**Background**

Water and food laboratories digest small samples in closed, pressure-rated glass vials, and their method fixes the temperature at 120 °C. They need a digital dry block heater: a mains bench unit with two exchangeable metal blocks, a temperature setting and a timer. We build laboratory instruments and expect to sell 3,000 of this model a year. Models for one, three and four blocks are planned.

**Goals**

- Heat 18 flat-bottomed vials at once, each 21 mm in diameter, 70 mm tall and holding 12 ml.
- Hold any setting from 5 K above room temperature to 120 °C.
- Heat the blocks by at least 4.5 K/min with all vials full.
- Time runs of up to three days.
- Let the user lift out a block at 120 °C without touching it.
- Share as much tooling as possible with the planned models.

**Constraints**

- The blocks have the standard outline, 76 x 95 mm and 51 mm high, so that they fit other heaters.
- Bench space: at most 170 mm wide, 340 mm deep and 85 mm high, without the cord.
- At most 3 kg with both blocks.
- 230 V through a C13 cord. At most 300 W, since several units share a socket strip.
- An external Pt1000 probe, 3 mm thick, plugs in with a five-pin DIN plug and can measure in a block.
- Metal that a user holds to move the unit stays at or below 55 °C at the top setting, in a room at 25 °C.
- No fault in the control may take a heated surface above 170 °C, even with no blocks in place.
- IP 21. A broken vial must not wet live parts. The unit is wiped with 70% ethanol.
- Moulds are made outside and may have one slide each at most. Assembly is by hand.

## Design

**Where two blocks can lie**

The bench space decides the layout. Around the well I need room for a screwed flange, insulation and an air gap, about 53 mm of width in all. Side by side, the blocks need a well about 155 mm wide and so a housing of about 208 mm, far over 170. One behind the other they show their 95 mm sides to the front, the well is 98 mm wide and the housing 151 mm.

The electronics could go under the heated plate. A power board with relays takes some 25 mm, which would bring 73 mm of height to about 98, over the limit of 85, and it would sit in the hottest place. So the power board goes in front of the well, under a sloping panel, and the inlet and probe socket go behind.

**Heat from a thin stack**

Each block has nine bores of 21.7 mm, 45 deep. That leaves 218 cm³ of metal: 0.59 kg in aluminium, but 1.86 kg in brass, and two of those alone break the 3 kg limit. I take aluminium 6061-T6.

Two blocks hold 1.06 kJ/K, the plate 0.30 and 18 full vials about 1.08, together 2.44 kJ/K. At 4.5 K/min that asks for 183 W. I allow 40 W for losses near 120 °C and choose 250 W: (250 - 40) / 2,440 x 60 = 5.2 K/min. The current is 250 / 230 = 1.1 A, so a slow 1.6 A fuse suits.

Cartridge heaters would need a plate about 5 mm thicker. That adds 0.25 kJ/K, brings the rate down to 4.7 K/min and leaves little margin. A mica foil of 150 x 94 mm spreads the power at 250 / 141 = 1.8 W/cm² and is 1 mm thick. A 1.2 mm steel plate and six M3 screws with spring washers clamp it under the heating plate.

The heating plate is milled from 6061-T6. Its platform of 152 x 96 mm carries the blocks, and a ledge round it takes the seal and the screws. Two grooves in its underside take a Pt1000 sensor and a one-shot 150 °C limiter. The limiter is in series with the heater and needs no electronics. Without blocks the plate rises by 250 / 300 = 0.8 K/s, so 20 K of overshoot is used up in 24 s. That is why the limiter is cemented into the plate.

**Keeping a spill in the well**

The well needs an electrically insulating wall that stands 120 °C, where the PC-ABS of the caps would soften. I mould the liner in PPS with 40% glass. Its flange carries the plate on six screws, and four legs stand on the housing's floor through notches in the plate, so the plate touches no housing metal. The outer screws lie 78 mm from the middle. There the plate grows 0.17 mm in 95 K, and the holes give 0.3 mm all round.

Ribs leave 96 x 153.5 mm for blocks that take 95 x 152. The ribs' tops are ramped at 8°, so a block finds its place as it goes down. The well's walls stand inside the edges of the opening above, so a rising block meets no ledge.

A 2 mm silicone frame seals plate to liner. Pads on the liner leave it 1.6 mm, a squeeze of 20%. A moulded silicone lip closes the gap between the liner's rim and the housing and is bent down 0.8 mm. Anything that still passes can leave by two 6 mm drains in the floor.

**A housing that can grow**

A moulded shell in one piece would need a new large tool for each model. I use an extruded channel of 6063-T6 with 1.8 mm walls, sawn to 154 mm, and two PC-ABS caps that fit any length. The section includes the screw ports, the tie-rod channels and an earth boss, so the ends need little work. A PC-ABS grip, 3 mm thick, covers each side from bevel to shoulder. It is extruded too, sawn to the body's length and glued on, and the two bring the width to 151 + 2 x 3 = 157 mm.

Both caps are drawn lengthwise. The rear one needs no slide; the front one needs one for its panel. Two M4 rods, 170 mm long, pull the front cap on from behind, so it shows no screws. The 15 mm spacers that tighten them are also the posts for two of the rear cap's four screws.

**What the user works**

The panel slopes at 17°. A polyester film with six embossed keys covers its screws, and a dark red pane closes the display window. Three digits show the temperature. Four digits with a colon show up to 99 h 59 min. The power switch is a bought rocker under the overhanging nose, out of the way of drips.

The block tops lie 4 mm below the housing, so nobody can take a block by its sides. Each has two M4 holes in webs between bores, for two bent 4 mm stainless rods with eyes. A single rod would stand at least 15.5 mm off centre, and a free block would hang about 5° out of level and rub on the ribs. So the holes lie opposite each other, 28.8 mm either side of the middle. At 57.6 mm apart, the 47 mm eyes turn clear of each other, and turned into line they make one handle. Each hole's 3.3 mm core runs on to a depth of 24 mm and takes the 3 mm probe.

**Order of assembly**

Sensor, limiter, foil and backing plate go under the heating plate, then seal and liner on top. The power board is screwed to the liner's shelf. Insulation and rim seal follow. The body, with its grips glued on, slides on from behind and is screwed to the legs from below. The front cap hangs on its rods while it is plugged in; then the spacers are tightened, and the rocker is wired outside and snapped in. The rear cap, the feet and the blocks come last.

**Check against the brief**

- 18 vials in standard blocks: met, two blocks of nine.
- 120 °C: met by calculation, since 250 W far exceeds the loss. Holding 5 K above room: to be tested.
- Heating rate, 4.5 K/min: likely at 230 V, but to be measured. The 5.2 above leaves out foil and backing plate; with their 0.10 kJ/K it is 5.0, on an estimated loss and without the liner's share. With the mains 10% low it falls to about 3.8, a miss. To reach 4.5 even then, the foil would need about 285 W at 230 V, which must be settled before release.
- Three-day timer: met, the display holds 99 h 59 min.
- Size: depth and width met, about 304 mm over the inlet's flange and 157 mm over the grips. Height missed: 73 mm without the hood below, but over 94 with it.
- Mass, 3 kg: met without the hood, 2.76 kg with blocks, grips and both lifters. Whether the hood stays within the other 0.24 kg must be checked once it is drawn.
- Power, 300 W: met at 230 V, a 250 W heater and a few watts of electronics.
- Cord and probe: met, with a C14 inlet, a five-pin DIN socket and the well in each block.
- Held metal, 55 °C: not shown yet. With ceramic fibre board of 0.06 W/m K, 4 mm below and 5 mm round the well, I estimate 61 to 66 °C. So the boards are microporous, of 0.022 W/m K in the same thickness, and must be of a water-repellent grade, which the parts list does not name yet, since a leak would ruin the plain one. At 66 °C, 41 of the 95 K fall between housing and room. At 8 W/m² K that is 0.125 m² K/W, and 0.125 x 54 / 41 = 0.165 lies inside. The new board adds at least 0.004 / 0.022 - 0.004 / 0.06 = 0.115, so the housing rises by 95 x 0.125 / 0.405 = 29 K, to 54 °C. That leaves hardly any margin, and the sum omits the heat that passes the boards at screws, legs and plate ends. So the plastic grips also cover the sides, but the floor between them is bare. If it measures above 55 °C where fingertips reach, the grips must be carried round under it, on taller feet, since only 2 mm is free below the floor.
- 170 °C in a fault: to be tested, on an empty plate.
- IP 21, spills and ethanol: to be tested. The drains are smaller than the 12.5 mm that IP 2X allows.
- Lifting a hot block: to be tested. The two rods hold the block at equal distances on both sides of its middle, so it hangs level from a hand that takes both eyes.
- Bursting vial: missed. The closed vials are under pressure at 120 °C, and nothing shields the user. A clear hood must catch glass and hot liquid, proven by bursting vials under it; as the vials reach 18 + 6 + 70 = 94 mm, it will stand above the 85 mm allowed. Its material and wall, its hold on the housing and the way out for steam have still to be worked out.
- Shared tooling: partly met. Caps and both extrusion dies serve every length, but each length needs its own moulds for liner and rim seal, and its own die for the well seal.
- One slide a mould: met.

Two more weak spots remain. The front cap is about 5.4 mm thick where its rod bosses meet the roof, so the first shots may show sink marks. And the slack of the mains lead can ride up under the right rod boss, so it must be led downward as the switch goes in.

The model that follows does not yet have the hood. It must be in before we release the unit, and hood, lifting, grips and microporous board must all be tested. May the unit stand higher than 85 mm while its hood is on?

design.py (build123d, millimetres) builds the pieces and their assembly, and ends with product, the parts list, where each made piece names the folder of its shop programs. Its other words: bodies: what moves as one, the first standing still; joins: how the copies of a body hold; joints: a tree, each at 0 in the pose drawn; after: joints that move first; holds_by: the pair that keeps a setting, or hand, or load; loose: taken away before the rest moves; flexible: thin and springy; stops: copies that meet at the end of a range; loops: pins that close a linkage; springs: their two ends; order: each copy with the way it comes from, and how far; show: about six seconds of the product at work; along: threaded on before the wire is fixed; beside: lies by the product; carries: the load of its use; yearly: how many are made in a year; spec: the ratings, loads, sizes and flows of such a product; harnesses: wires and cables with their ends, holds and runs, cut to length. Part 1 of 2:

FILE: design.py
"""Digital dry block heater for two blocks. The nose points to -x; the user's right is -y."""
import functools
import math

from build123d import *


# Housing section: half widths, and heights above the bench
HEIGHT, SIDE, CROWN, WAIST, STEP_Z = 73, 75.5, 60.5, 70, 23
SHOULDER_ANGLE, STEP_ANGLE, EDGE_R = 15, 57, 3
FLOOR, BELLY, BEVEL_ANGLE = 2, 62, 32  # underside
END, LIP_Y, LIP_Z, RIDGE_Y = 77, 51, 69.8, 55.5
BODY_WALL, LIP_UNDER, CLEAR_D = 1.8, 69.3, 3.6
FLOOR_HOLE, FLOOR_SINK, DRAIN_D, DRAINS = 3.2, 5.6, 6, [(-66, 0), (66, 0)]
PORT_Y, PORT_Z, PORT_D = 68.5, 38, 2.8
TIE_Z, TIE_D, TIE_L, SPACER_L, SPACER_BORE = 57, 4.5, 170, 15, 8.4
PORTS, TIES = ([(s * PORT_Y, z) for s in (1, -1)] for z in (PORT_Z, TIE_Z))
EARTH_PORT, EARTH_BOSS, EARTH_CORE, EARTH_DEPTH = (-64.4, 28.2), 9, 3.3, 10
MOUNT, MOUNT_X, WIRE_Z = (19, 10, 3.2), 60, 47
GRIP_T, GRIP_Y = 3, 64

# Caps
WALL, DRAFT, INSIDE_R, SPIGOT, SPIGOT_LEAD, PLAY = 3, 0.7, 1.2, 3, 7, 0.3
OPENING_X, SCOOP_X = 79, 83.5
KNEE_X, KNEE_R, SLOPE, SIDE_TAPER, STEP_TAPER = -89, 35, 17, 2.2, 2
NOSE_X, NOSE_R, NOSE_LEAN, NOSE_EDGE, CHIN_Z = -168.3, 800, 25, 1, 27
RELIEF_Y, RELIEF_Z, RELIEF_TAPER = -11, 31, 5
BASE_X, BASE_Z = -138, 7
ROCKER_AT = (-43.5, 18)
ROCKER_HOLE, ROCKER_WALL, ROCKER_SWING = (19.2, 12.9), 1.2, 24
BOSS_D, BOSS_CORE, BOSS_DEPTH, INSERT_D, INSERT_L = 9, 4.8, 56, 5, 8
REAR_X, BAY_X, BAY_Y, BAY_TOP, BAY_FOOT, BAY_RISE, BAY_R = 112, 135, 63.5, 48.5, 5, 12, 2
INLET_AT, SOCKET_AT = (-29, 29), (29, 29)
INLET_HOLE, SOCKET_D, TUBE_D, TUBE_BORE = (27.5, 31.2), 16, 11.6, 8
FOOT_D, FOOT_H, FOOT_SEAT, FOOT_Y, FRONT_FOOT_X, REAR_FOOT_X = 12, 3, 12.6, 52, -116, 96

# Panel: u to the user's right, v up the slope from the knee
OVERLAY, OVERLAY_V, OVERLAY_R, OVERLAY_BOW, OVERLAY_GAP = (116, 66.5), -41.25, 4, 1200, 0.4
FILM, RECESS, KEY_RISE = 0.254, 0.3, 0.35  # the thinnest film that can be formed; the keys lie 0.05 clear of the stems
KEY_DISH, KEY_DISH_AT, KEY_DISH_DEPTH = (102, 16), (-0.5, -44.5), 0.5
KEY_H, KEY_TRAVEL, KEY_HOLE = 9, 0.25, 5.2
WINDOW, WINDOW_V, LAMP_D = (102, 15.5), -21.5, 2.5  # cut through the film and backed by a filter
MODE_LAMPS = [(-10.5, -32.3), (7, -32.3)]
STATUS_LAMPS = [(-47.5, WINDOW_V + 4.7 * i) for i in (1, 0, -1)]
KEY_V, KEY_D = -43.3, 11
KEYS = {"cooler": (-44, KEY_V, KEY_D), "warmer": (-29, KEY_V, KEY_D), "mode": (-7.5, KEY_V, KEY_D),
        "shorter": (7.5, KEY_V, KEY_D), "longer": (22.5, KEY_V, KEY_D), "start": (42.5, -44.5, 16)}
TEMP_U, TIME_U = -31.5, 29.5
DIGIT_PITCH, DISPLAY_W, DISPLAY_H = 7.5, 14, 7.2  # stock displays of 0.36 inch
FILTER, FILTER_V, FILTER_T, FILTER_GAP, WINDOW_DEPTH = (106, 24), -23.5, 0.5, 0.3, 2.6
CONTROL, CONTROL_V, CONTROL_HOLE, PCB, STANDOFF, STUD = (115, 52), -34.5, 2.7, 1.6, 6, 5
PANEL_SCREWS = [(s * u, v) for s in (-1, 1) for u, v in ((53, -39), (18, -55.5))]
CONTROL_HOLES = [(u, v - CONTROL_V) for u, v in PANEL_SCREWS]

# Blocks: standard heat blocks, with bores for 21 mm vials
BLOCK, BLOCK_GAP, BLOCK_R, BLOCK_EDGE = (76, 95, 51), 0.5, 0.5, 0.3
BORE_D, BORE_PITCH, BORE_LEAD = 21.7, (24.3, 31), 0.5
BORE_DEPTH = 45
LIFT_AT, LIFT_D, LIFT_LEAD = (BORE_PITCH[0], -BORE_PITCH[1] / 2), 4, 0.4  # M4, for a lifter; its twin lies opposite, across the middle
LIFT_DEPTH, PROBE_D, PROBE_DEPTH = 9, 3.3, 24  # its core hole runs on as the well for a 3 mm probe
LIFTER_SHANK, LIFTER_THREAD, LIFTERS_AT = 120, 6, [(-50, 103), (-50, 155)]
EYE_R, EYE_ANGLE, EYE_SIDE, EYE_GAP = 8, 45, 24, 2

# Well: two block bays of 96 x 76.75 between the ribs; its walls stand inside lips and caps, so that no block catches under them
WELL_X, WELL_Y, WELL_R, RIB, RIB_TOP, RIB_RAMP, RIB_PITCH = 77.75, 49, 1.5, 1, 38, 8, 38
LINER_Z, FLANGE_T, LINER_WALL, LINER_DRAFT, WELL_DRAFT, RIM_TOP, RIM_LEAD = 17, 2.5, 3, 0.5, 0.7, 67, 0.4
FIX_Y, FIX_XS, LEG_X, LEG_D, LINER_PILOT = 57.5, (-52, 0, 52), 68, 7, 2.5
FIXINGS = [(x, s * FIX_Y) for s in (1, -1) for x in FIX_XS]
LEGS = [(x, s * FIX_Y) for x in (-LEG_X, LEG_X) for s in (1, -1)]
# The rim seal's section, outward and upward from the rim's outer edge: ledge, skirt, and a lip that leans toward the well
RIM_SEAL = [(-0.9, 0), (0, 0), (0, -2.5), (1.4, -2.5), (3.8, -0.3), (3.8, 0.9), (2, 3.1), (1.4, 2.7), (2.7, 0.9), (-0.9, 0.6)]
RIM_GRIP = 0.2  # stretched by this a side
SHELF_TIES = [(-110, -16), (-122, 14)]
POWER, POWER_AT, POWER_BOSS_Z = (46, 90), (-110, 16.5, 22), 8
POWER_HOLES = [(x, y) for x in (-19, 19) for y in (-41, 41)]
POWER_SCREWS = [(POWER_AT[0] + x, POWER_AT[1] + y) for x, y in POWER_HOLES]

# Heating plate, and what lies under it
PLATFORM, PLATFORM_R, PLATFORM_EDGE, PLATE_TOP = (152, 96), 2, 1.5, 18
PLATE, PLATE_R, PLATE_Z, LEDGE_Z, NOTCH_W = (164, 124), 3, 11, 15.4, 9
PLATE_EARTH, CLAMP_PITCH, CLAMP_THREAD, CLAMP_DRILL = (77.5, -FIX_Y), (55, 52), 4.2, 5
CLAMP_HOLES = [(i * CLAMP_PITCH[0], s * CLAMP_PITCH[1] / 2) for i in (-1, 0, 1) for s in (1, -1)]
GROOVE_DEPTH, GROOVE_PLAY, SENSOR_D, SENSOR_L, LIMITER, LIMITER_Y = 3.3, 0.4, 3, 80, (20, 7, 3), -14
HEATER, HEATER_T, HEATER_TAIL_X, HEATER_TAIL_Y, HEATER_TAIL_W = (150, 94), 1, -92, 12, 12
BACKING_T = 1.2
SEAL_W, SEAL_T, SEAL_GRIP = 3, 2, 0.2

MAT, MAT_T, MAT_HOLE, MAT_NOTCH = (146, PLATE[1]), 4, 8, (10, 9)
SIDE_PAD, END_PAD, PAD_T, PAD_TOP = (150, 40), (104, 44), 5, 64

# Bought parts
WASHER_T, LUG_T, BARB, TAB = 0.5, 0.8, 0.5, (4.8, 0.8, 7)
ROCKER_DEPTH, ROCKER_IN, ROCKER_OUT = 11, {"L": (4, 3.3), "N": (4, -3.3)}, {"L": (-4, 3.3), "N": (-4, -3.3)}
ROCKER_R, ROCKER_W, ROCKER_PIN, ROCKER_STOP, OVERTRAVEL, SWITCH_FLOOR, POLES = 7.7, 10, 2, 2.8, 2, 10, {1: 2.8, 2: -2.8}
BLADE_ARM, BLADE_W, BLADE_H, BLADE_T, BLADE_VEE, FULCRUM_DEPTH, CONTACT = 6, 4.2, 4.5, 0.5, 60, 9.3, (1.5, 3.7)
PLUNGER_D, PLUNGER_L, PLUNGER_SEAT, PLUNGER_PLAY = 3, 6.5, 2, 0.05
SPRING_D, SPRING_WIRE, SPRING_COILS, SPRING_FREE, SPRING_SEAT = 2, 0.3, 10, 8, 2
INLET_DEPTH, INLET_TABS, INLET_EARTH = 19, {"L": (-7, -3), "N": (7, -3)}, {"PE": (0, 9)}
SOCKET_DEPTH, SOCKET_LUG = 12, 5

UP = (Align.CENTER, Align.CENTER, Align.MIN)
DOWN = (Align.CENTER, Align.CENTER, Align.MAX)


def tan(degrees):
    return math.tan(math.radians(degrees))


KNEE_Z = HEIGHT + (KNEE_X + END) * tan(DRAFT)
PANEL = Plane((KNEE_X, 0, KNEE_Z), x_dir=(0, -1, 0), z_dir=(-tan(SLOPE), 0, 1))
CONTROL_TOP = -WALL - STANDOFF
FLANGE_TOP = LINER_Z + FLANGE_T
FLOOR_TOP = FLOOR + BODY_WALL
EYE_BAR = 2 * (EYE_SIDE * math.sin(math.radians(EYE_ANGLE)) + EYE_R * (1 - 2 * math.cos(math.radians(EYE_ANGLE))))
LIFTER_BENDS = [(EYE_ANGLE, EYE_SIDE), (-90 - EYE_ANGLE, EYE_BAR), (-90 - EYE_ANGLE, EYE_SIDE - EYE_GAP)]  # each with the straight after it
RIM_THIN = (RIM_TOP - FLANGE_TOP) * tan(LINER_DRAFT)
BACKING_Z = PLATE_Z - HEATER_T - BACKING_T
SENSOR_AT = (PLATE[0] / 2, 0, PLATE_Z + GROOVE_DEPTH - SENSOR_D / 2)
LIMITER_AT = (-PLATE[0] / 2, LIMITER_Y, PLATE_Z + GROOVE_DEPTH - LIMITER[2] / 2)
# The switch's toggle, closed: a triangle of the rocker's pin, the blade's fulcrum and the centre of the plunger's nose
VEE_ROOT, CRADLE = (v / math.sin(math.radians(BLADE_VEE / 2)) for v in (BLADE_T, BLADE_T + PLUNGER_D / 2))
TOGGLE_ANGLE = math.asin(FULCRUM_DEPTH / CRADLE * math.sin(math.radians(ROCKER_SWING / 2)))
BLADE_TILT = math.degrees(TOGGLE_ANGLE) - ROCKER_SWING / 2
PLUNGER_REACH = FULCRUM_DEPTH * math.cos(math.radians(ROCKER_SWING / 2)) - CRADLE * math.cos(TOGGLE_ANGLE)
SPRING_FOOT = PLUNGER_SEAT - PLUNGER_REACH


def outline(wall=0, top=HEIGHT):
    """The section that body and caps share, set in by wall."""
    half = [(BELLY, FLOOR), (WAIST, FLOOR + (WAIST - BELLY) * tan(BEVEL_ANGLE)), (WAIST, STEP_Z),
            (SIDE, STEP_Z + (SIDE - WAIST) * tan(STEP_ANGLE)), (SIDE, top - (SIDE - CROWN) * tan(SHOULDER_ANGLE)), (CROWN, top)]
    with BuildSketch() as section:
        Polygon(*half, *[(-y, z) for y, z in reversed(half)], align=None)
        if wall:
            offset(amount=-wall, kind=Kind.INTERSECTION)
    return section.sketch


def tapered(section, plane, length, angle):
    """A section on plane, drawn out by length; it narrows on its way by angle, or widens if that is negative."""
    with BuildPart() as bar:
        with BuildSketch(plane):
            add(section)
        extrude(amount=length)
    sides = lambda solid: [f for f in solid.faces() if abs(f.normal_at().dot(plane.z_dir)) < 0.5]
    return Part([solid.draft(sides(solid), plane, math.copysign(1, length) * angle) for solid in bar.solids()])


def body_section():
    with BuildSketch() as section:
        add(outline())
        fillet([v for v in section.vertices() if abs(v.X) > SIDE - 1], EDGE_R)
        with BuildSketch(mode=Mode.PRIVATE) as room:
            add(outline(BODY_WALL))
            fillet([v for v in room.vertices() if abs(v.X) > WAIST], EDGE_R - BODY_WALL)
        add(room.sketch, mode=Mode.SUBTRACT)
        # Lips whose flat undersides bear on the rim seal, and the opening between them
        Polygon((1 - RIDGE_Y, LIP_UNDER), (RIDGE_Y - 1, LIP_UNDER), (RIDGE_Y + 2, HEIGHT - 1), (-RIDGE_Y - 2, HEIGHT - 1), align=None)
        lip = [(LIP_Y, LIP_UNDER), (LIP_Y, LIP_Z), (RIDGE_Y, HEIGHT)]
        Polygon(*lip, *[(-y, z) for y, z in reversed(lip)], align=None, mode=Mode.SUBTRACT)
        # Open ports for the rear cap's screws and channels for the tie rods, on short stalks
        for places, bore in ((PORTS, PORT_D), (TIES, TIE_D)):
            with Locations([Location((y, z), 0 if y > 0 else 180) for y, z in places]):
                Circle(bore / 2 + BODY_WALL)
                Rectangle(SIDE - PORT_Y - 1, 2.4, align=(Align.MIN, Align.CENTER))
                Circle(bore / 2, mode=Mode.SUBTRACT)
                Rectangle(bore + 1, 0.6 * bore, align=(Align.MAX, Align.CENTER), mode=Mode.SUBTRACT)
        # Closed boss for the earth screw, wider than its lock washer
        with Locations(Location(EARTH_PORT, 270 - STEP_ANGLE)):
            Circle(EARTH_BOSS / 2)
            Rectangle(6.5, 3, align=(Align.MIN, Align.CENTER))
            Circle(EARTH_CORE / 2, mode=Mode.SUBTRACT)
    return section.sketch


def make_body():
    with BuildPart() as body:
        with BuildSketch(Plane.YZ):
            add(body_section())
        extrude(amount=END, both=True)
        with Locations([Pos(x, y, FLOOR) * Rot(X=180) for x, y in LEGS]):
            CounterSinkHole(FLOOR_HOLE / 2, FLOOR_SINK / 2, BODY_WALL, 90)
        with Locations([(x, y, FLOOR_TOP) for x, y in DRAINS]):
            Hole(DRAIN_D / 2, BODY_WALL)
        with Locations(Plane.YZ.offset(END) * Pos(*EARTH_PORT)):
            Cylinder(2, EARTH_DEPTH, align=DOWN, mode=Mode.SUBTRACT)  # M4
    return body.part


def make_grip():
    """Keeps hands off the body's metal: a plastic extrusion over its left side, level with the roof; turned round, it fits the right."""
    with BuildPart() as grip:
        with BuildSketch(Plane.YZ) as section:
            add(outline(-GRIP_T))
            fillet([v for v in section.vertices() if abs(v.X) > SIDE + 1], EDGE_R)
            with Locations((GRIP_Y, FLOOR)):
                Rectangle(SIDE, HEIGHT - FLOOR, align=Align.MIN, mode=Mode.INTERSECT)
            add(outline(), mode=Mode.SUBTRACT)
        extrude(amount=END, both=True)
    return grip.part


@functools.cache
def front_shape(wall=0):
    """The front cap's outside, or with wall the room in it."""
    with BuildPart() as shape:
        joint = Plane.YZ.offset(-END)
        with BuildSketch(joint):
            add(outline(wall, HEIGHT + 5))
        extrude(amount=NOSE_X + END - 2)
        for low, high, angle in ((0, STEP_Z, DRAFT), (STEP_Z, STEP_Z + 10, STEP_TAPER), (STEP_Z + 10, HEIGHT - 5, SIDE_TAPER)):
            draft([f for f in shape.faces() if abs(f.normal_at().X) < 0.5 and low < f.center().Z < high], joint, -angle)
        # The roof falls from the knee to the nose
        with BuildLine(Plane.XZ) as ridge:
            FilletPolyline((1 - END, HEIGHT + tan(DRAFT)), (KNEE_X, KNEE_Z), (KNEE_X - 100, KNEE_Z - 100 * tan(SLOPE)), radius=KNEE_R)
        with BuildSketch(Plane((1 - END, 0, HEIGHT + tan(DRAFT)), x_dir=(0, 1, 0), z_dir=(1, 0, tan(DRAFT)))):
            eaves = -20 * tan(SHOULDER_ANGLE)
            Polygon((-CROWN - 20, eaves), (-CROWN, 0), (CROWN, 0), (CROWN + 20, eaves), (CROWN + 20, 40), (-CROWN - 20, 40), align=None)
            if wall:
                offset(amount=wall, kind=Kind.INTERSECTION)
        sweep(path=ridge.line, mode=Mode.SUBTRACT)
        fillet([e for e in shape.edges() if e.bounding_box().size.X > 5 and abs(e.center().Y) > SIDE - wall - 3], INSIDE_R if wall else EDGE_R)
        # Bowed nose, leaning back below
        nose = Plane((NOSE_X, 0, KNEE_Z + (NOSE_X - KNEE_X) * tan(SLOPE)), x_dir=(1, 0, tan(NOSE_LEAN)), z_dir=(-tan(NOSE_LEAN), 0, 1))
        with Locations(nose * Pos(NOSE_R, 0) * Rot(Z=90)):
            Cylinder(NOSE_R - wall, 200, mode=Mode.INTERSECT)
        fillet([e for e in shape.faces().sort_by(Axis.X)[0].edges() if e.center().Z > BASE_Z + 3], NOSE_EDGE)
        # Overhang, and the relief for a finger at the rocker
        with BuildSketch(Plane.XZ):
            Polygon((BASE_X, CHIN_Z), (BASE_X - 40, CHIN_Z + 40 * tan(DRAFT)), (BASE_X - 40, 0),
                    (BASE_X + BASE_Z / tan(BEVEL_ANGLE), 0), (BASE_X, BASE_Z), align=None)
            if wall:
                offset(amount=wall, kind=Kind.INTERSECTION)
        extrude(amount=SIDE, both=True, mode=Mode.SUBTRACT)
        with BuildSketch(mode=Mode.PRIVATE) as relief:
            with Locations((RELIEF_Y + wall, RELIEF_Z + wall)):
                Rectangle(SIDE, 15, align=Align.MAX)
        add(tapered(relief.sketch, Plane.YZ.offset(BASE_X + wall), -40, -RELIEF_TAPER), mode=Mode.SUBTRACT)
        if not wall:
            fillet([e for e in shape.edges() if abs(e.center().X - BASE_X) < 0.01 and abs(e.center().Y) > BELLY and e.length > 12], EDGE_R)
    return shape.part


@functools.cache
def rear_shape(wall=0):
    """The rear cap's outside, or with wall the room in it."""
    with BuildPart() as shape:
        add(tapered(outline(wall), Plane.YZ.offset(END), REAR_X - wall - END, DRAFT))
        fillet([e for e in shape.edges() if e.center().X > REAR_X - wall - 1 or e.center().X > END + 1 and abs(e.center().Y) > SIDE - wall - 1], INSIDE_R if wall else EDGE_R)
        # Socket bay; its underside rises toward the back
        with BuildPart(mode=Mode.PRIVATE) as bay:
            with BuildSketch(mode=Mode.PRIVATE) as root:
                Rectangle(2 * (BAY_Y - wall), BAY_TOP - wall, align=(Align.CENTER, Align.MIN))
            add(tapered(root.sketch, Plane.YZ.offset(REAR_X - 5), BAY_X - wall - REAR_X + 5, DRAFT))
            split(bisect_by=Plane((REAR_X, 0, BAY_FOOT), z_dir=(-tan(BAY_RISE), 0, 1)).offset(wall))
            fillet([e for e in bay.edges() if e.center().X > REAR_X], INSIDE_R if wall else BAY_R)
        add(bay.part)
    return shape.part


def scoop():
    """The well's opening and its chamfer, as they run into both caps."""
    with BuildPart() as cut:
        for z, x, y in ((LIP_UNDER - 1, OPENING_X, LIP_Y), (LIP_Z, OPENING_X, LIP_Y), (HEIGHT, SCOOP_X, RIDGE_Y)):
            with BuildSketch(Plane.XY.offset(z)):
                RectangleRounded(2 * x, 2 * y, x - END + 0.5)
        loft(ruled=True)
    return cut.part


def spigot(side):
    """Tapered lips that enter the body's end along its floor, between its ports and under its shoulders."""
    joint = Plane.YZ.offset(side * END)
    with BuildPart() as lips:
        with BuildSketch(joint):
            Rectangle(2 * SIDE, 2 * (STEP_Z - 3))
            with Locations((0, WIRE_Z)):
                Rectangle(2 * SIDE, 12)
            with Locations((CROWN + 2, HEIGHT), (-CROWN - 2, HEIGHT)):
                Rectangle(5, 12)
            add(outline(WALL), mode=Mode.SUBTRACT)
        extrude(amount=-side * SPIGOT)
        add(tapered(outline(BODY_WALL + PLAY), joint, -side * SPIGOT, SPIGOT_LEAD), mode=Mode.INTERSECT)
    return lips.part


def lining(side, places, d):
    """What stands inside a cap's walls: screw bosses, and the land for the rim seal, level with the body's lips."""
    with BuildSketch() as roots:
        with Locations(places):
            Circle(d / 2)
        with Locations((0, HEIGHT)):
            Rectangle(2 * RIDGE_Y, 2 * (HEIGHT - LIP_UNDER))
    return tapered(roots.sketch, Plane.YZ.offset(side * END), side * 80, -DRAFT) & (front_shape if side < 0 else rear_shape)(WALL / 2)


def foot_seats(x):
    """Shallow seats that run out toward the cap's closed end, the way it is drawn."""
    with BuildPart() as seats:
        with BuildSketch([foot_place(x, y) for y in (FOOT_Y, -FOOT_Y)]):
            SlotCenterPoint((math.copysign(20, x), 0), (0, 0), FOOT_SEAT)
        extrude(amount=-FOOT_H)
    return seats.part


def foot_place(x, y):
    return Pos(x, y, FOOT_H + FOOT_D / 2 * tan(DRAFT)) * Rot(Y=-math.copysign(DRAFT, x))


def overlay_outline(gap=0):
    with BuildSketch() as film:
        with Locations((0, OVERLAY_V + OVERLAY[1] / 2 + gap)):
            Rectangle(OVERLAY[0] + 2 * gap, 2 * OVERLAY[1], align=(Align.CENTER, Align.MAX))
        with Locations((0, OVERLAY_V - OVERLAY[1] / 2 + OVERLAY_BOW)):
            Circle(OVERLAY_BOW + gap, mode=Mode.INTERSECT)
        fillet(film.vertices(), OVERLAY_R + gap)
    return film.sketch


def make_front_cap():
    with BuildPart() as cap:
        add(front_shape())
        add(front_shape(WALL), mode=Mode.SUBTRACT)
        add(lining(-1, TIES, BOSS_D))
        add(scoop(), mode=Mode.SUBTRACT)
        add(spigot(-1))
        # Seats for the inserts; behind them the bosses are cored until they meet the roof
        with BuildPart(mode=Mode.PRIVATE) as cores:
            with Locations([Plane.YZ.offset(-END) * Pos(*p) for p in TIES]):
                Cylinder(INSERT_D / 2, INSERT_L, align=DOWN)
                Cone(BOSS_CORE / 2 - BOSS_DEPTH * tan(0.5), BOSS_CORE / 2, BOSS_DEPTH, align=DOWN)
            add(front_shape(WALL), mode=Mode.INTERSECT)
        add(cores.part, mode=Mode.SUBTRACT)
        add(foot_seats(FRONT_FOOT_X), mode=Mode.SUBTRACT)
        with Locations(Plane.YZ.offset(BASE_X) * Pos(*ROCKER_AT)):
            Box(*ROCKER_HOLE, WALL, align=UP, mode=Mode.SUBTRACT)
            with Locations((0, 0, ROCKER_WALL)):  # thinned under the switch's catches
                Box(ROCKER_HOLE[0] + 2, 8, WALL - ROCKER_WALL, align=UP, mode=Mode.SUBTRACT)
        # Panel: recess, rebate, window and holes are drawn straight up; rebate and window are eased to square edges
        with BuildSketch(PANEL.offset(-RECESS)):
            add(overlay_outline(OVERLAY_GAP))
        extrude(amount=5, dir=(0, 0, 1), mode=Mode.SUBTRACT)
        for way in ((0, 0, 1), PANEL.z_dir):
            with BuildSketch(PANEL * Pos(0, FILTER_V, -RECESS - FILTER_T)):
                Rectangle(*(v + 2 * FILTER_GAP for v in FILTER))
            extrude(amount=WALL, dir=way, mode=Mode.SUBTRACT)
        for way in ((0, 0, 1), PANEL.z_dir, (0, 0, -1), (1, 0, tan(DRAFT))):
            with BuildSketch(PANEL * Pos(0, WINDOW_V, -WINDOW_DEPTH)):
                Rectangle(*WINDOW)
            extrude(amount=WALL, dir=way, mode=Mode.SUBTRACT)
        with BuildSketch(PANEL.offset(-2)):
            with Locations(MODE_LAMPS):
                Circle(LAMP_D / 2 + 0.3)
            with Locations([key[:2] for key in KEYS.values()]):
                Circle(KEY_HOLE / 2)
            with Locations(PANEL_SCREWS):
                Circle(1.65)
        extrude(amount=WALL, dir=(0, 0, 1), both=True, mode=Mode.SUBTRACT)
        with Locations([PANEL * Pos(u, v, -RECESS) for u, v in PANEL_SCREWS]):
            Cone(1.25, 2.84, 1.59, align=DOWN, mode=Mode.SUBTRACT)
        # One long dish under the row of keys, over which the film is free to flex
        with BuildSketch(PANEL * Pos(*KEY_DISH_AT, -RECESS)):
            SlotOverall(*KEY_DISH)
        extrude(amount=-KEY_DISH_DEPTH, taper=45, mode=Mode.SUBTRACT)
    return cap.part


def make_rear_cap():
    with BuildPart() as cap:
        add(rear_shape())
        add(rear_shape(WALL), mode=Mode.SUBTRACT)
        add(lining(1, PORTS + TIES, TUBE_D))
        add(scoop(), mode=Mode.SUBTRACT)
        add(spigot(1))
        # The screw bosses are cored from behind; the upper two also from the front, for the tie rods' spacers
        for places, clear, seat in ((PORTS, 3.9, WALL), (TIES, TIE_D, SPACER_L + WALL)):
            with Locations([Plane.YZ.offset(END + seat) * Pos(*p) for p in places]):
                Cone(TUBE_BORE / 2, TUBE_BORE / 2 + (REAR_X - END) * tan(0.5), REAR_X - END, align=UP, mode=Mode.SUBTRACT)
                Cylinder(clear / 2, WALL, align=DOWN, mode=Mode.SUBTRACT)
        with Locations([Plane.YZ.offset(END) * Pos(*p) for p in TIES]):
            Cone(SPACER_BORE / 2 + SPACER_L * tan(0.5), SPACER_BORE / 2, SPACER_L, align=UP, mode=Mode.SUBTRACT)
        with BuildSketch(Plane.YZ.offset(BAY_X)):
            with Locations(INLET_AT):
                Rectangle(*INLET_HOLE)
            with Locations(SOCKET_AT):
                Circle(SOCKET_D / 2 + 0.15)
        extrude(amount=-WALL - INSIDE_R, mode=Mode.SUBTRACT)
        add(foot_seats(REAR_FOOT_X), mode=Mode.SUBTRACT)
    return cap.part


def make_block():
    length, width, height = BLOCK
    with BuildPart() as block:
        with BuildSketch():
            RectangleRounded(length, width, BLOCK_R)
        extrude(amount=height)
        chamfer(block.edges().filter_by(Plane.XY), BLOCK_EDGE)
        with Locations((0, 0, height)), GridLocations(*BORE_PITCH, 3, 3):
            CounterSinkHole(BORE_D / 2, BORE_D / 2 + BORE_LEAD, BORE_DEPTH, 90)
        with Locations([(s * LIFT_AT[0], s * LIFT_AT[1], height) for s in (1, -1)]):
            CounterSinkHole(LIFT_D / 2, LIFT_D / 2 + LIFT_LEAD, LIFT_DEPTH, 90)
            Hole(PROBE_D / 2, PROBE_DEPTH)
    return block.part


def make_lifter():
    """Two of them screw into a block, to carry it hot: a rod with a thread at one end and an eye at the other."""
    with BuildPart() as lifter:
        with BuildLine() as path:
            rod = Line((0, 0), (LIFTER_SHANK, 0))
            for angle, length in LIFTER_BENDS:
                bend = JernArc(rod @ 1, rod % 1, EYE_R, angle)
                rod = PolarLine(bend @ 1, length, direction=bend % 1)
        with BuildSketch(Plane.YZ):
            Circle(LIFT_D / 2)
        sweep(path=path.line)
        chamfer(lifter.edges().sort_by(Axis.X)[0], 0.5)
    return lifter.part


def make_liner():
    length, width = 2 * WELL_X, 2 * WELL_Y
    with BuildPart() as liner:
        # Flange with a notch at the earth screw; in front it runs on as the power board's shelf, slotted for two cable ties
        with BuildSketch(Plane.XY.offset(LINER_Z)) as flange:
            Rectangle(PLATE[0] + 1, PLATE[1] - 1)
            with Locations((POWER_AT[0] - POWER[0] / 2, POWER_AT[1])):
                Rectangle(POWER[0] + 10, POWER[1], align=(Align.MIN, Align.CENTER))
            with Locations((PLATE_EARTH[0] - 4.5, PLATE_EARTH[1] + 4.5)):
                Rectangle(10, 10, align=(Align.MIN, Align.MAX), mode=Mode.SUBTRACT)
            fillet(flange.vertices(), 2)
            with Locations(SHELF_TIES), GridLocations(5, 0, 2, 1):
                SlotOverall(5, 2, rotation=90, mode=Mode.SUBTRACT)
        extrude(amount=FLANGE_T)
        # Walls, up to a level rim with a lead-in
        with BuildSketch(Plane.XY.offset(FLANGE_TOP)):
            RectangleRounded(length + 2 * LINER_WALL, width + 2 * LINER_WALL, WELL_R + LINER_WALL)
        extrude(amount=RIM_TOP - FLANGE_TOP, taper=LINER_DRAFT)
        with BuildSketch(Plane.XY.offset(LINER_Z)):
            RectangleRounded(length, width, WELL_R)
        extrude(amount=RIM_TOP - LINER_Z, taper=-WELL_DRAFT, mode=Mode.SUBTRACT)
        rim = liner.faces().sort_by(Axis.Z)[-1]
        chamfer(rim.inner_wires()[0].edges(), RIM_LEAD, 2 * RIM_LEAD, reference=rim)
        # Ribs that centre the blocks, their tops ramped so that none wedges: block bay
        with BuildPart(mode=Mode.PRIVATE) as rib:
            with BuildSketch():
                SlotOverall(RIB + 2, 1.8, align=(Align.MIN, Align.CENTER))
            extrude(amount=RIB_TOP - LINER_Z + 1, taper=LINER_DRAFT)
            split(bisect_by=Plane((RIB + (RIB_TOP - LINER_Z) * tan(WELL_DRAFT), 0, RIB_TOP - LINER_Z), z_dir=(-1, 0, tan(RIB_RAMP))), keep=Keep.BOTTOM)
        for turn, reach, count in ((0, WELL_X, 2), (180, WELL_X, 2), (90, WELL_Y, 4), (270, WELL_Y, 4)):
            with Locations([Rot(Z=turn) * Pos(reach - RIB, (i - (count - 1) / 2) * RIB_PITCH, LINER_Z) for i in range(count)]):
                add(rib.part)
        # Legs, bosses for the board's screws, and pads that set the well seal's squeeze
        for places, z in ((LEGS, FLOOR_TOP), (POWER_SCREWS, POWER_BOSS_Z), (FIXINGS, LEDGE_Z)):
            with Locations([(x, y, LINER_Z) for x, y in places]):
                Cone(LEG_D / 2 - (LINER_Z - z) * tan(1), LEG_D / 2, LINER_Z - z, align=DOWN)
        with Locations([(x, y, FLANGE_TOP) for x, y in POWER_SCREWS]):
            Cylinder(LEG_D / 2 - 0.5, POWER_AT[2] - FLANGE_TOP, align=UP)
        with Locations([(x, y, FLOOR_TOP) for x, y in LEGS]):
            Cone(LINER_PILOT / 2 + 0.06, LINER_PILOT / 2 - 0.06, LINER_Z - FLOOR_TOP, align=UP, mode=Mode.SUBTRACT)
        with Locations([(x, y, POWER_AT[2]) for x, y in POWER_SCREWS]):
            Cone(LINER_PILOT / 2 - 0.06, LINER_PILOT / 2 + 0.06, 12, align=DOWN, mode=Mode.SUBTRACT)
        with Locations([(x, y, FLANGE_TOP) for x, y in FIXINGS]):
            Hole(CLEAR_D / 2, FLANGE_TOP - LEDGE_Z)
    return liner.part


def make_rim_seal():
    """Closes the well against lips and caps. Drawn free; they bend its lip down by 0.8, and slide over it as they go on."""
    out = LINER_WALL - RIM_THIN - RIM_GRIP
    with BuildPart() as ring:
        with BuildSketch(mode=Mode.PRIVATE) as rim:
            RectangleRounded(2 * (WELL_X + out), 2 * (WELL_Y + out), WELL_R + out)
        with BuildSketch(Plane.XZ * Pos(WELL_X + out, 0, WELL_Y - WELL_R)):
            Polygon(*RIM_SEAL, align=None)
        sweep(path=rim.wire())
    return ring.part


def make_plate():
    with BuildPart() as plate:
        with BuildSketch(Plane.XY.offset(PLATE_Z)):
            RectangleRounded(*PLATE, PLATE_R)
            with Locations([(x, y + math.copysign(5, y)) for x, y in LEGS]):
                SlotCenterToCenter(10, NOTCH_W, rotation=90, mode=Mode.SUBTRACT)
        extrude(amount=LEDGE_Z - PLATE_Z)
        with BuildSketch(Plane.XY.offset(LEDGE_Z)):
            RectangleRounded(*PLATFORM, PLATFORM_R)
        extrude(amount=PLATE_TOP - LEDGE_Z)
        chamfer(plate.edges().group_by(Axis.Z)[-1], PLATFORM_EDGE)
        # Grooves for the sensor, from the back, and for the limiter, from the front
        with BuildSketch(Plane.XY.offset(PLATE_Z)):
            with Locations((PLATE[0] / 2, 0)):
                SlotCenterToCenter(2 * SENSOR_L, SENSOR_D + GROOVE_PLAY)
            with Locations((-PLATE[0] / 2, LIMITER_Y)):
                SlotCenterToCenter(2 * LIMITER[0], LIMITER[1] + GROOVE_PLAY)
        extrude(amount=GROOVE_DEPTH, mode=Mode.SUBTRACT)
        with Locations([(x, y, LEDGE_Z) for x, y in FIXINGS]):
            Hole(1.5, LEDGE_Z - PLATE_Z)  # M3
        with Locations((*PLATE_EARTH, LEDGE_Z)):
            Hole(2, LEDGE_Z - PLATE_Z)  # M4
        with Locations([(x, y, PLATE_Z) for x, y in CLAMP_HOLES]):
            Cylinder(1.5, CLAMP_THREAD, align=UP, mode=Mode.SUBTRACT)  # M3
            Cylinder(1.25, CLAMP_DRILL, align=UP, mode=Mode.SUBTRACT)
    return plate.part


def heater_outline():
    """With the tail that carries the leads; the backing plate lies under all of it."""
    with BuildSketch() as foil:
        Rectangle(*HEATER)
        with Locations((0, HEATER_TAIL_Y)):
            Rectangle(-HEATER_TAIL_X, HEATER_TAIL_W, align=(Align.MAX, Align.CENTER))
        fillet(foil.vertices(), PLATE_R)
    return foil.sketch


def make_backing_plate():
    with BuildPart() as backing:
        with BuildSketch():
            add(heater_outline())
            with Locations(CLAMP_HOLES):
                Circle(CLEAR_D / 2, mode=Mode.SUBTRACT)
        extrude(amount=BACKING_T)
    return backing.part


def make_seal():
    """Stretched round the platform. Drawn free; the liner's wall squeezes it by a fifth."""
    with BuildPart() as seal:
        with BuildSketch():
            RectangleRounded(2 * (WELL_X + SEAL_W), 2 * (WELL_Y + SEAL_W), WELL_R + SEAL_W)
            RectangleRounded(*(v - 2 * SEAL_GRIP for v in PLATFORM), PLATFORM_R, mode=Mode.SUBTRACT)
        extrude(amount=SEAL_T)
    return seal.part


def mat_corners():
    """The floor insulation's outline, notched at the liner's legs."""
    (x, y), (dx, dy) = (v / 2 for v in MAT), MAT_NOTCH
    quarter = [(x, y - dy), (x - dx, y - dy), (x - dx, y)]
    half = [*quarter, *[(-u, v) for u, v in reversed(quarter)]]
    return [*half, *[(-u, -v) for u, v in half]]


def make_insulation():
    with BuildPart() as mat:
        with BuildSketch():
            Polygon(*mat_corners(), align=None)
            with Locations(CLAMP_HOLES):
                Circle(MAT_HOLE / 2, mode=Mode.SUBTRACT)
        extrude(amount=MAT_T)
    return mat.part


def pad(size):
    with BuildPart() as board:
        Box(*size, PAD_T, align=UP)
    return board.part


def make_side_insulation():
    return pad(SIDE_PAD)


def make_end_insulation():
    return pad(END_PAD)


def make_overlay():
    with BuildPart() as overlay:
        with BuildSketch():
            add(overlay_outline())
            with Locations((0, WINDOW_V)):
                RectangleRounded(*WINDOW, 1, mode=Mode.SUBTRACT)
            with Locations(MODE_LAMPS):
                Circle(LAMP_D / 2, mode=Mode.SUBTRACT)
        extrude(amount=FILM)
        # Embossed keys
        for u, v, d in KEYS.values():
            for z, mode in ((FILM, Mode.ADD), (0, Mode.SUBTRACT)):
                with Locations((u, v, z)):
                    Cone(d / 2, d / 2 - KEY_RISE, KEY_RISE, align=UP, mode=mode)
    return overlay.part


def make_filter():
    with BuildPart() as pane:
        with BuildSketch():
            RectangleRounded(*FILTER, 1)
        extrude(amount=FILTER_T)
    return pane.part


def bare_board(size, holes, d):
    with BuildPart() as board:
        with BuildSketch():
            RectangleRounded(*size, 2)
            with Locations(holes):
                Circle(d / 2, mode=Mode.SUBTRACT)
        extrude(amount=PCB)
    return board.part


def make_control_board():
    return bare_board(CONTROL, CONTROL_HOLES, CONTROL_HOLE)


def make_power_board():
    return bare_board(POWER, POWER_HOLES, 3.2)


# Bought parts

def make_heater():
    """Etched to order: its foil leaves cold lanes under sensor and limiter."""
    with BuildPart() as heater:
        with BuildSketch():
            add(heater_outline())
            with Locations(CLAMP_HOLES):
                Circle(3, mode=Mode.SUBTRACT)
        extrude(amount=HEATER_T)
        with Locations((HEATER_TAIL_X, HEATER_TAIL_Y, HEATER_T)):  # the leads' joints, potted
            Box(8, HEATER_TAIL_W - 2, 3, align=(Align.MIN, Align.CENTER, Align.MIN))
    return heater.part


def make_sensor():
    with BuildPart() as sensor:
        Cylinder(SENSOR_D / 2, SENSOR_L, align=DOWN)
    return sensor.part


def make_limiter():
    with BuildPart() as limiter:
        Box(*LIMITER, align=(Align.MIN, Align.CENTER, Align.CENTER))
    return limiter.part


def make_segments(digits):
    """The light guides of a display, on their carrier."""
    with BuildPart() as segments:
        with Locations((0, 0, DISPLAY_H - 2)):
            Box(digits * DIGIT_PITCH - 0.6, 11, 1, align=UP)
        with BuildSketch(Plane.XY.offset(DISPLAY_H - 1)):
            with GridLocations(DIGIT_PITCH, 0, digits, 1):
                with Locations([(0.6 * i, 4.3 * i) for i in (-1, 0, 1)]):
                    Rectangle(3.2, 1)
                with Locations([(2.3 * i + 0.3 * j, 2.15 * j) for i in (-1, 1) for j in (-1, 1)]):
                    Rectangle(3.4, 1, rotation=82)
            if digits == 4:
                with Locations((0.3, 2.15), (-0.3, -2.15)):
                    Circle(0.55)
        extrude(amount=1)
    return segments.part


def make_display(digits):
    with BuildPart() as display:
        Box(digits * DIGIT_PITCH, DISPLAY_W, DISPLAY_H, align=UP)
        add(make_segments(digits), mode=Mode.SUBTRACT)
    return display.part


def make_key_switch():
    with BuildPart() as switch:
        Box(6, 6, 3.5, align=UP)
        with Locations((0, 0, 3.5)):
            Hole(1.8, 1.5 + KEY_TRAVEL)
    return switch.part


def make_key_stem():
    with BuildPart() as stem:
        with Locations((0, 0, 2)):
            Cylinder(1.75, KEY_H - 2, align=UP)
    return stem.part


def make_power_switch():
    """For the standard cut-out of 19.2 x 12.9, in a wall of 0.75 to 1.25."""
    length, width = ROCKER_HOLE[0] - 0.2, ROCKER_HOLE[1] - 0.2
    with BuildPart() as switch:
        Box(21, 15, 2, align=UP)
        Box(length, width, ROCKER_DEPTH, align=DOWN)
        with BuildSketch(Plane.XZ):
            Polygon((-length / 2, -9), (length / 2, -9), (length / 2 + BARB, -ROCKER_WALL), (-length / 2 - BARB, -ROCKER_WALL), align=None)
        extrude(amount=3, both=True)
        with Locations((0, 0, -SWITCH_FLOOR)):
            Box(2 * ROCKER_R + 0.2, ROCKER_W + 0.2, 2 * SWITCH_FLOOR, align=UP, mode=Mode.SUBTRACT)
            Box(length, 1, SWITCH_FLOOR - ROCKER_STOP, align=UP)  # parts the poles, and stops the rocker
        Cylinder(ROCKER_PIN / 2, width, rotation=(90, 0, 0), mode=Mode.SUBTRACT)
        # Each pole's notched fulcrum and fixed contact; like their tabs, they are drawn as one with the case
        with BuildSketch([Plane.XZ * Pos(0, -FULCRUM_DEPTH, v) for v in POLES.values()]):
            Polygon((0, 0), (-1.2, 0.6), (-1.2, -1), (3, -1), (3, 0.6), (1.2, 0.6), align=None)
            with Locations(Rot(Z=BLADE_TILT) * Pos(-BLADE_ARM, BLADE_H - BLADE_T)):
                Rectangle(*CONTACT, align=(Align.MIN, Align.MAX))
        extrude(amount=BLADE_W / 2, both=True)
        with Locations([(u, v, -ROCKER_DEPTH) for u, v in [*ROCKER_IN.values(), *ROCKER_OUT.values()]]):
            Box(*TAB, align=DOWN)
    return switch.part


def make_rocker():
    """Bored for two plungers. Off, one flank lands on the case; on, the other stays clear, so that the contacts take the springs' force."""
    with BuildPart() as rocker:
        with BuildSketch(Plane.XZ) as side:
            Circle(ROCKER_R)
            with Locations((0, 23)):
                Circle(20, mode=Mode.SUBTRACT)
            with Locations([Rot(Z=angle) * Pos(0, -ROCKER_STOP) for angle in (-ROCKER_SWING / 2, ROCKER_SWING / 2 + OVERTRAVEL)]):
                Rectangle(2 * ROCKER_R, ROCKER_R, align=(Align.CENTER, Align.MAX), mode=Mode.SUBTRACT)
            fillet(side.vertices().sort_by(Axis.Y)[0], ROCKER_R)
        extrude(amount=ROCKER_W / 2, both=True)
        Cylinder(ROCKER_PIN / 2 - 0.03, ROCKER_W + 2, rotation=(90, 0, 0))
        with Locations([(0, v, SPRING_SEAT) for v in POLES.values()]):
            Cylinder(PLUNGER_D / 2 + PLUNGER_PLAY, ROCKER_R, align=DOWN, mode=Mode.SUBTRACT)
    return rocker.part


def make_rocker_spring():
    with BuildPart() as spring:
        Cylinder(SPRING_D / 2, SPRING_SEAT - SPRING_FOOT, align=UP)
        Hole(SPRING_D / 2 - SPRING_WIRE)
    return spring.part


def make_plunger():
    """A cup for the spring, necked down to a ball nose."""
    with BuildPart() as plunger:
        Sphere(PLUNGER_D / 2)
        Cone(0, PLUNGER_D / 2, PLUNGER_SEAT, align=UP)
        with BuildSketch(Plane.XY.offset(PLUNGER_SEAT)):
            Circle(PLUNGER_D / 2)
            Circle(SPRING_D / 2 + 0.1, mode=Mode.SUBTRACT)
        extrude(amount=PLUNGER_L - PLUNGER_SEAT)
    return plunger.part


def make_contact_blade():
    """A vee that stands on its edge, with two cheeks round the plunger's nose; past centre the spring throws its arm onto the contact, or off it."""
    inside = PLUNGER_D / 2 + PLUNGER_PLAY
    with BuildPart() as blade:
        with BuildSketch(Plane.XZ):
            with Locations((0, BLADE_H)):
                Rectangle(BLADE_ARM, BLADE_T, align=Align.MAX)
            for root, cheek, mode in ((0, inside + BLADE_T, Mode.ADD), (VEE_ROOT, inside, Mode.SUBTRACT)):
                knee = root + cheek / tan(BLADE_VEE / 2)
                Polygon((0, root), (cheek, knee), (cheek, BLADE_H), (-cheek, BLADE_H), (-cheek, knee), align=None, mode=mode)
        extrude(amount=BLADE_W / 2, both=True)
    return blade.part


def make_inlet():
    """IEC C14, with its fuse drawer below the pins."""
    width, height = INLET_HOLE[0] - 0.2, INLET_HOLE[1] - 0.2
    with BuildPart() as inlet:
        with BuildSketch():
            RectangleRounded(30.5, 33.5, 1.5)
        extrude(amount=1.5)
        Box(width, height, INLET_DEPTH, align=DOWN)
        with BuildSketch(Plane.XZ):
            Polygon((-width / 2, -9), (width / 2, -9), (width / 2 + BARB, -WALL), (-width / 2 - BARB, -WALL), align=None)
        extrude(amount=4, both=True)
        with BuildSketch(Plane.XY.offset(1.5)) as mouth:
            with Locations((0, 5)):
                Rectangle(24.4, 16.4)
            chamfer(mouth.vertices().group_by(Axis.Y)[-1], 4.5)
        extrude(amount=-18, mode=Mode.SUBTRACT)
        for u, v, pin in ((-7, 3, 14), (7, 3, 14), (0, 7, 17)):
            with Locations((u, v, -16.5)):
                Box(2, 4, pin, align=UP)
        with BuildSketch(Plane.XY.offset(1.5)):
            with Locations((0, -10)):
                Rectangle(24.4, 9)
                Rectangle(23.4, 8, mode=Mode.SUBTRACT)
        extrude(amount=-1, mode=Mode.SUBTRACT)
        with Locations([(u, v, -INLET_DEPTH) for u, v in (INLET_TABS | INLET_EARTH).values()]):
            Box(*TAB, align=DOWN)
    return inlet.part


def make_probe_socket():
    """Five-pin DIN socket, IEC 60130-9."""
    with BuildPart() as socket:
        Cylinder(10, 1.5, align=UP)
        Cylinder(SOCKET_D / 2, SOCKET_DEPTH, align=DOWN)
        with BuildSketch(Plane.XY.offset(1.5)):
            Circle(6.9)
            Circle(5.9, mode=Mode.SUBTRACT)
            with PolarLocations(3.5, 5, 180, 180, endpoint=True):
                Circle(0.75)
        extrude(amount=-10, mode=Mode.SUBTRACT)
        with Locations((0, 0, -SOCKET_DEPTH)), PolarLocations(3.5, 5, 180, 180, endpoint=True):
            Box(1.6, 0.5, SOCKET_LUG, align=DOWN)
    return socket.part


def make_socket_nut():
    with BuildPart() as nut:
        with BuildSketch():
            RegularPolygon(9.5, 6, major_radius=False)
            Circle(SOCKET_D / 2, mode=Mode.SUBTRACT)
        extrude(amount=-3)
    return nut.part


def make_screw(d, length, head_d, head_h, key=None):
    """A button head with a hexagon socket of size key, or a pan head with a cross recess."""
    with BuildPart() as screw:
        Cylinder(head_d / 2, head_h, align=UP)
        fillet(screw.edges().sort_by(Axis.Z)[-1], head_h * (0.8 if key else 0.5))
        Cylinder(d / 2, length, align=DOWN)
        with BuildSketch(Plane.XY.offset(head_h)):
            if key:
                RegularPolygon(key / 2, 6, major_radius=False)
            else:
                Rectangle(d * 0.9, 0.7)
                Rectangle(0.7, d * 0.9)
        extrude(amount=-head_h * 0.6, mode=Mode.SUBTRACT)
    return screw.part


def make_sunk_screw(d, length, head_d, key=None):
    """A countersunk head with a hexagon socket of size key, or with a cross recess."""
    with BuildPart() as screw:
        Cone(d / 2, head_d / 2, (head_d - d) / 2, align=DOWN)
        Cylinder(d / 2, length, align=DOWN)
        with BuildSketch():
            if key:
                RegularPolygon(key / 2, 6, major_radius=False)
            else:
                Rectangle(d * 0.9, 0.7)
                Rectangle(0.7, d * 0.9)
        extrude(amount=-1.1, mode=Mode.SUBTRACT)
    return screw.part


def make_tie_rod():
    with BuildPart() as rod:
        Cylinder(2, TIE_L, align=DOWN)
    return rod.part


def make_spacer():
    """The tie rod's nut, and the rear cap's screw post."""
    with BuildPart() as spacer:
        with BuildSketch():
            RegularPolygon(3.5, 6, major_radius=False)
            Circle(2, mode=Mode.SUBTRACT)
        extrude(amount=SPACER_L)
    return spacer.part


def make_spacer_screw():
    with BuildPart() as screw:
        Cylinder(3.5, 4, align=UP)
        Cylinder(2, 8, align=DOWN)
        with BuildSketch(Plane.XY.offset(4)):
            RegularPolygon(1.5, 6, major_radius=False)
        extrude(amount=-2.2, mode=Mode.SUBTRACT)
    return screw.part


def make_insert():
    with BuildPart() as insert:
        Cylinder(INSERT_D / 2, INSERT_L, align=DOWN)
        Hole(2)
    return insert.part


def make_washer(bore, d):
    # Waves and teeth are drawn flat
    with BuildPart() as washer:
        Cylinder(d / 2, WASHER_T, align=UP)
        Hole(bore / 2)
    return washer.part


def make_standoff():
    with BuildPart() as standoff:
        with BuildSketch():
            RegularPolygon(2.5, 6, major_radius=False)
        extrude(amount=STANDOFF)
        Cylinder(1.25, STUD, align=DOWN)
        with Locations((0, 0, STANDOFF)):
            Hole(1.25, STANDOFF - 1.5)
    return standoff.part


def make_board_nut():
    with BuildPart() as nut:
        with BuildSketch():
            RegularPolygon(2.5, 6, major_radius=False)
            Circle(1.25, mode=Mode.SUBTRACT)
        extrude(amount=2)
    return nut.part

def make_tie_mount():
    length, width, height = MOUNT
    with BuildPart() as mount:
        Box(length, width, 1, align=UP)
        Box(8, 4, height, align=UP)
        with Locations((0, 0, 1)):
            Box(3.5, 4, 1.2, align=UP, mode=Mode.SUBTRACT)
    return mount.part


def make_foot():
    with BuildPart() as foot:
        Cone(FOOT_D / 2 - 1, FOOT_D / 2, FOOT_H, align=DOWN)
    return foot.part


ROCKER = Plane((BASE_X, *ROCKER_AT), x_dir=(0, -1, 0), z_dir=(-1, 0, 0))
ROCKER_ON = Plane(ROCKER.location * Rot(Y=ROCKER_SWING / 2))
INLET = Plane((BAY_X, *INLET_AT), x_dir=(0, 1, 0), z_dir=(1, 0, 0))
SOCKET = Plane((BAY_X, *SOCKET_AT), x_dir=(0, 1, 0), z_dir=(1, 0, 0))
BLOCK_XS = [s * (BLOCK[0] + BLOCK_GAP) / 2 for s in (-1, 1)]


def on_wall(turn, reach, size):
    """The middle of a pad on the liner's outside: turn 0 is the right wall."""
    return Rot(Z=turn) * Pos(0, -reach - LINER_WALL, FLANGE_TOP) * Rot(X=90 - LINER_DRAFT) * Pos(0, PAD_TOP - FLANGE_TOP - size[1] / 2)


if __name__ == "__main__":
    block, foot, key_switch, key_stem = make_block(), make_foot(), make_key_switch(), make_key_stem()
    standoff, washer, lock_washer, panel_screw = make_standoff(), make_washer(3.2, 7), make_washer(4.3, 8), make_sunk_screw(2.5, 6, 5.6, 1.5)
    plate_screw, clamp_screw = make_screw(3, 8, 5.6, 2.4), make_screw(3, 6, 5.7, 1.65, 2)
    cap_screw, liner_screw, board_screw = make_screw(3.5, 16, 6.6, 2.9), make_sunk_screw(2.9, 13, 5.5), make_screw(2.9, 9.5, 5.5, 2.4)
    tie_rod, spacer, spacer_screw, insert = make_tie_rod(), make_spacer(), make_spacer_screw(), make_insert()
    side_pad, end_pad, board_nut, tie_mount = make_side_insulation(), make_end_insulation(), make_board_nut(), make_tie_mount()
    rocker_spring, plunger, blade = make_rocker_spring(), make_plunger(), make_contact_blade()
    lifter, grip = make_lifter(), make_grip()
    under, back, panel = Rot(X=180), Rot(Y=90), PANEL.location
    assembly = Compound(children=[
        make_body(),  # Body-1
        make_front_cap(),  # Front cap-1
        make_rear_cap(),  # Rear cap-1
        make_liner(),  # Well liner-1
        make_plate(),  # Heating plate-1
        *[Location((x, 0, PLATE_TOP)) * block for x in BLOCK_XS],  # Block
        *[Location((*at, LIFT_D / 2)) * lifter for at in LIFTERS_AT],  # Block lifter
        *[Rot(Z=turn) * grip for turn in (180, 0)],  # Side grip
        Location((0, 0, LEDGE_Z)) * make_seal(),  # Well seal-1
        Location((0, 0, RIM_TOP)) * make_rim_seal(),  # Rim seal-1
        Location((0, 0, PLATE_Z - HEATER_T)) * make_heater(),  # Heater-1
        Location((0, 0, BACKING_Z)) * make_backing_plate(),  # Backing plate-1
        Location((0, 0, BACKING_Z - MAT_T)) * make_insulation(),  # Insulation-1
        *[on_wall(turn, WELL_Y, SIDE_PAD) * side_pad for turn in (0, 180)],  # Side insulation
        *[on_wall(turn, WELL_X, END_PAD) * end_pad for turn in (270, 90)],  # End insulation
        Location(SENSOR_AT) * back * make_sensor(),  # Plate sensor-1
        Location(LIMITER_AT) * make_limiter(),  # Limiter-1
        Location(POWER_AT) * make_power_board(),  # Power board-1
        panel * Location((0, CONTROL_V, CONTROL_TOP - PCB)) * make_control_board(),  # Control board-1
        panel * Location((TEMP_U, WINDOW_V, CONTROL_TOP)) * make_display(3),  # Temperature display-1
        panel * Location((TIME_U, WINDOW_V, CONTROL_TOP)) * make_display(4),  # Time display-1
        panel * Location((TEMP_U, WINDOW_V, CONTROL_TOP)) * make_segments(3),  # Temperature LEDs-1
        panel * Location((TIME_U, WINDOW_V, CONTROL_TOP)) * make_segments(4),  # Time LEDs-1
        *[panel * Location((u, v, CONTROL_TOP)) * key_switch for u, v, _ in KEYS.values()],  # Key switch
        *[panel * Location((u, v, CONTROL_TOP)) * key_stem for u, v, _ in KEYS.values()],  # Key stem
        panel * Location((0, FILTER_V, -RECESS - FILTER_T)) * make_filter(),  # Display filter-1
        panel * Location((0, 0, -RECESS)) * make_overlay(),  # Overlay-1
        ROCKER.location * make_power_switch(),  # Power switch-1
        ROCKER_ON.location * make_rocker(),  # Rocker-1
        *[ROCKER_ON.location * Location((0, v, SPRING_FOOT)) * rocker_spring for v in POLES.values()],  # Rocker spring
        *[ROCKER_ON.location * Location((0, v, -PLUNGER_REACH)) * plunger for v in POLES.values()],  # Plunger
        *[ROCKER.location * Location((0, v, -FULCRUM_DEPTH)) * Rot(Y=-BLADE_TILT) * blade for v in POLES.values()],  # Contact blade
        INLET.location * make_inlet(),  # Mains inlet-1
        SOCKET.location * make_probe_socket(),  # Probe socket-1
        SOCKET.location * Location((0, 0, -WALL)) * make_socket_nut(),  # Socket nut-1
        *[panel * Location((u, v, CONTROL_TOP)) * standoff for u, v in PANEL_SCREWS],  # Standoff
        *[panel * Location((u, v, CONTROL_TOP - PCB)) * under * board_nut for u, v in PANEL_SCREWS],  # Board nut
        *[panel * Location((u, v, -RECESS - 0.04)) * panel_screw for u, v in PANEL_SCREWS],  # Panel screw
        *[Location((x, y, FLANGE_TOP)) * washer for x, y in FIXINGS],  # Spring washer
        *[Location((x, y, BACKING_Z)) * under * washer for x, y in CLAMP_HOLES],  # Spring washer
        *[Location((x, y, FLANGE_TOP + WASHER_T)) * plate_screw for x, y in FIXINGS],  # Plate screw
        *[Location((x, y, BACKING_Z - WASHER_T)) * under * clamp_screw for x, y in CLAMP_HOLES],  # Heater screw
        *[Location((x, y, POWER_AT[2] + PCB)) * board_screw for x, y in POWER_SCREWS],  # Board screw
        *[Location((x, y, FLOOR + (FLOOR_SINK - 5.5) / 2)) * under * liner_screw for x, y in LEGS],  # Liner screw
        *[Location((END + WALL, y, z)) * back * cap_screw for y, z in PORTS],  # Cap screw
        *[Location((TIE_L - END - INSERT_L, y, z)) * back * tie_rod for y, z in TIES],  # Tie rod
        *[Location((END, y, z)) * back * spacer for y, z in TIES],  # Spacer
        *[Location((END + SPACER_L + WALL, y, z)) * back * spacer_screw for y, z in TIES],  # Spacer screw
        *[Location((-END, y, z)) * back * insert for y, z in TIES],  # Insert
        *[Location((x, s * (SIDE - BODY_WALL), WIRE_Z)) * Rot(X=90 * s) * tie_mount for s in (-1, 1) for x in (-MOUNT_X, MOUNT_X)],  # Tie mount
        Location((*PLATE_EARTH, LEDGE_Z)) * lock_washer,  # Lock washer-1
        Location((END, *EARTH_PORT)) * back * lock_washer,  # Lock washer-2
        Location((*PLATE_EARTH, LEDGE_Z + WASHER_T + LUG_T)) * make_screw(4, 6, 7.6, 2.2, 2.5),  # Plate earth screw-1
        Location((END + WASHER_T + LUG_T, *EARTH_PORT)) * back * make_screw(4, 8, 7.6, 2.2, 2.5),  # Body earth screw-1
        *[foot_place(x, y) * foot for x in (FRONT_FOOT_X, REAR_FOOT_X) for y in (FOOT_Y, -FOOT_Y)],  # Foot
    ])


def copies(name, last, first=1):
    return [f"{name}-{i}" for i in range(first, last + 1)]


def on(plane, *local):
    return list(plane.from_local_coords(local))
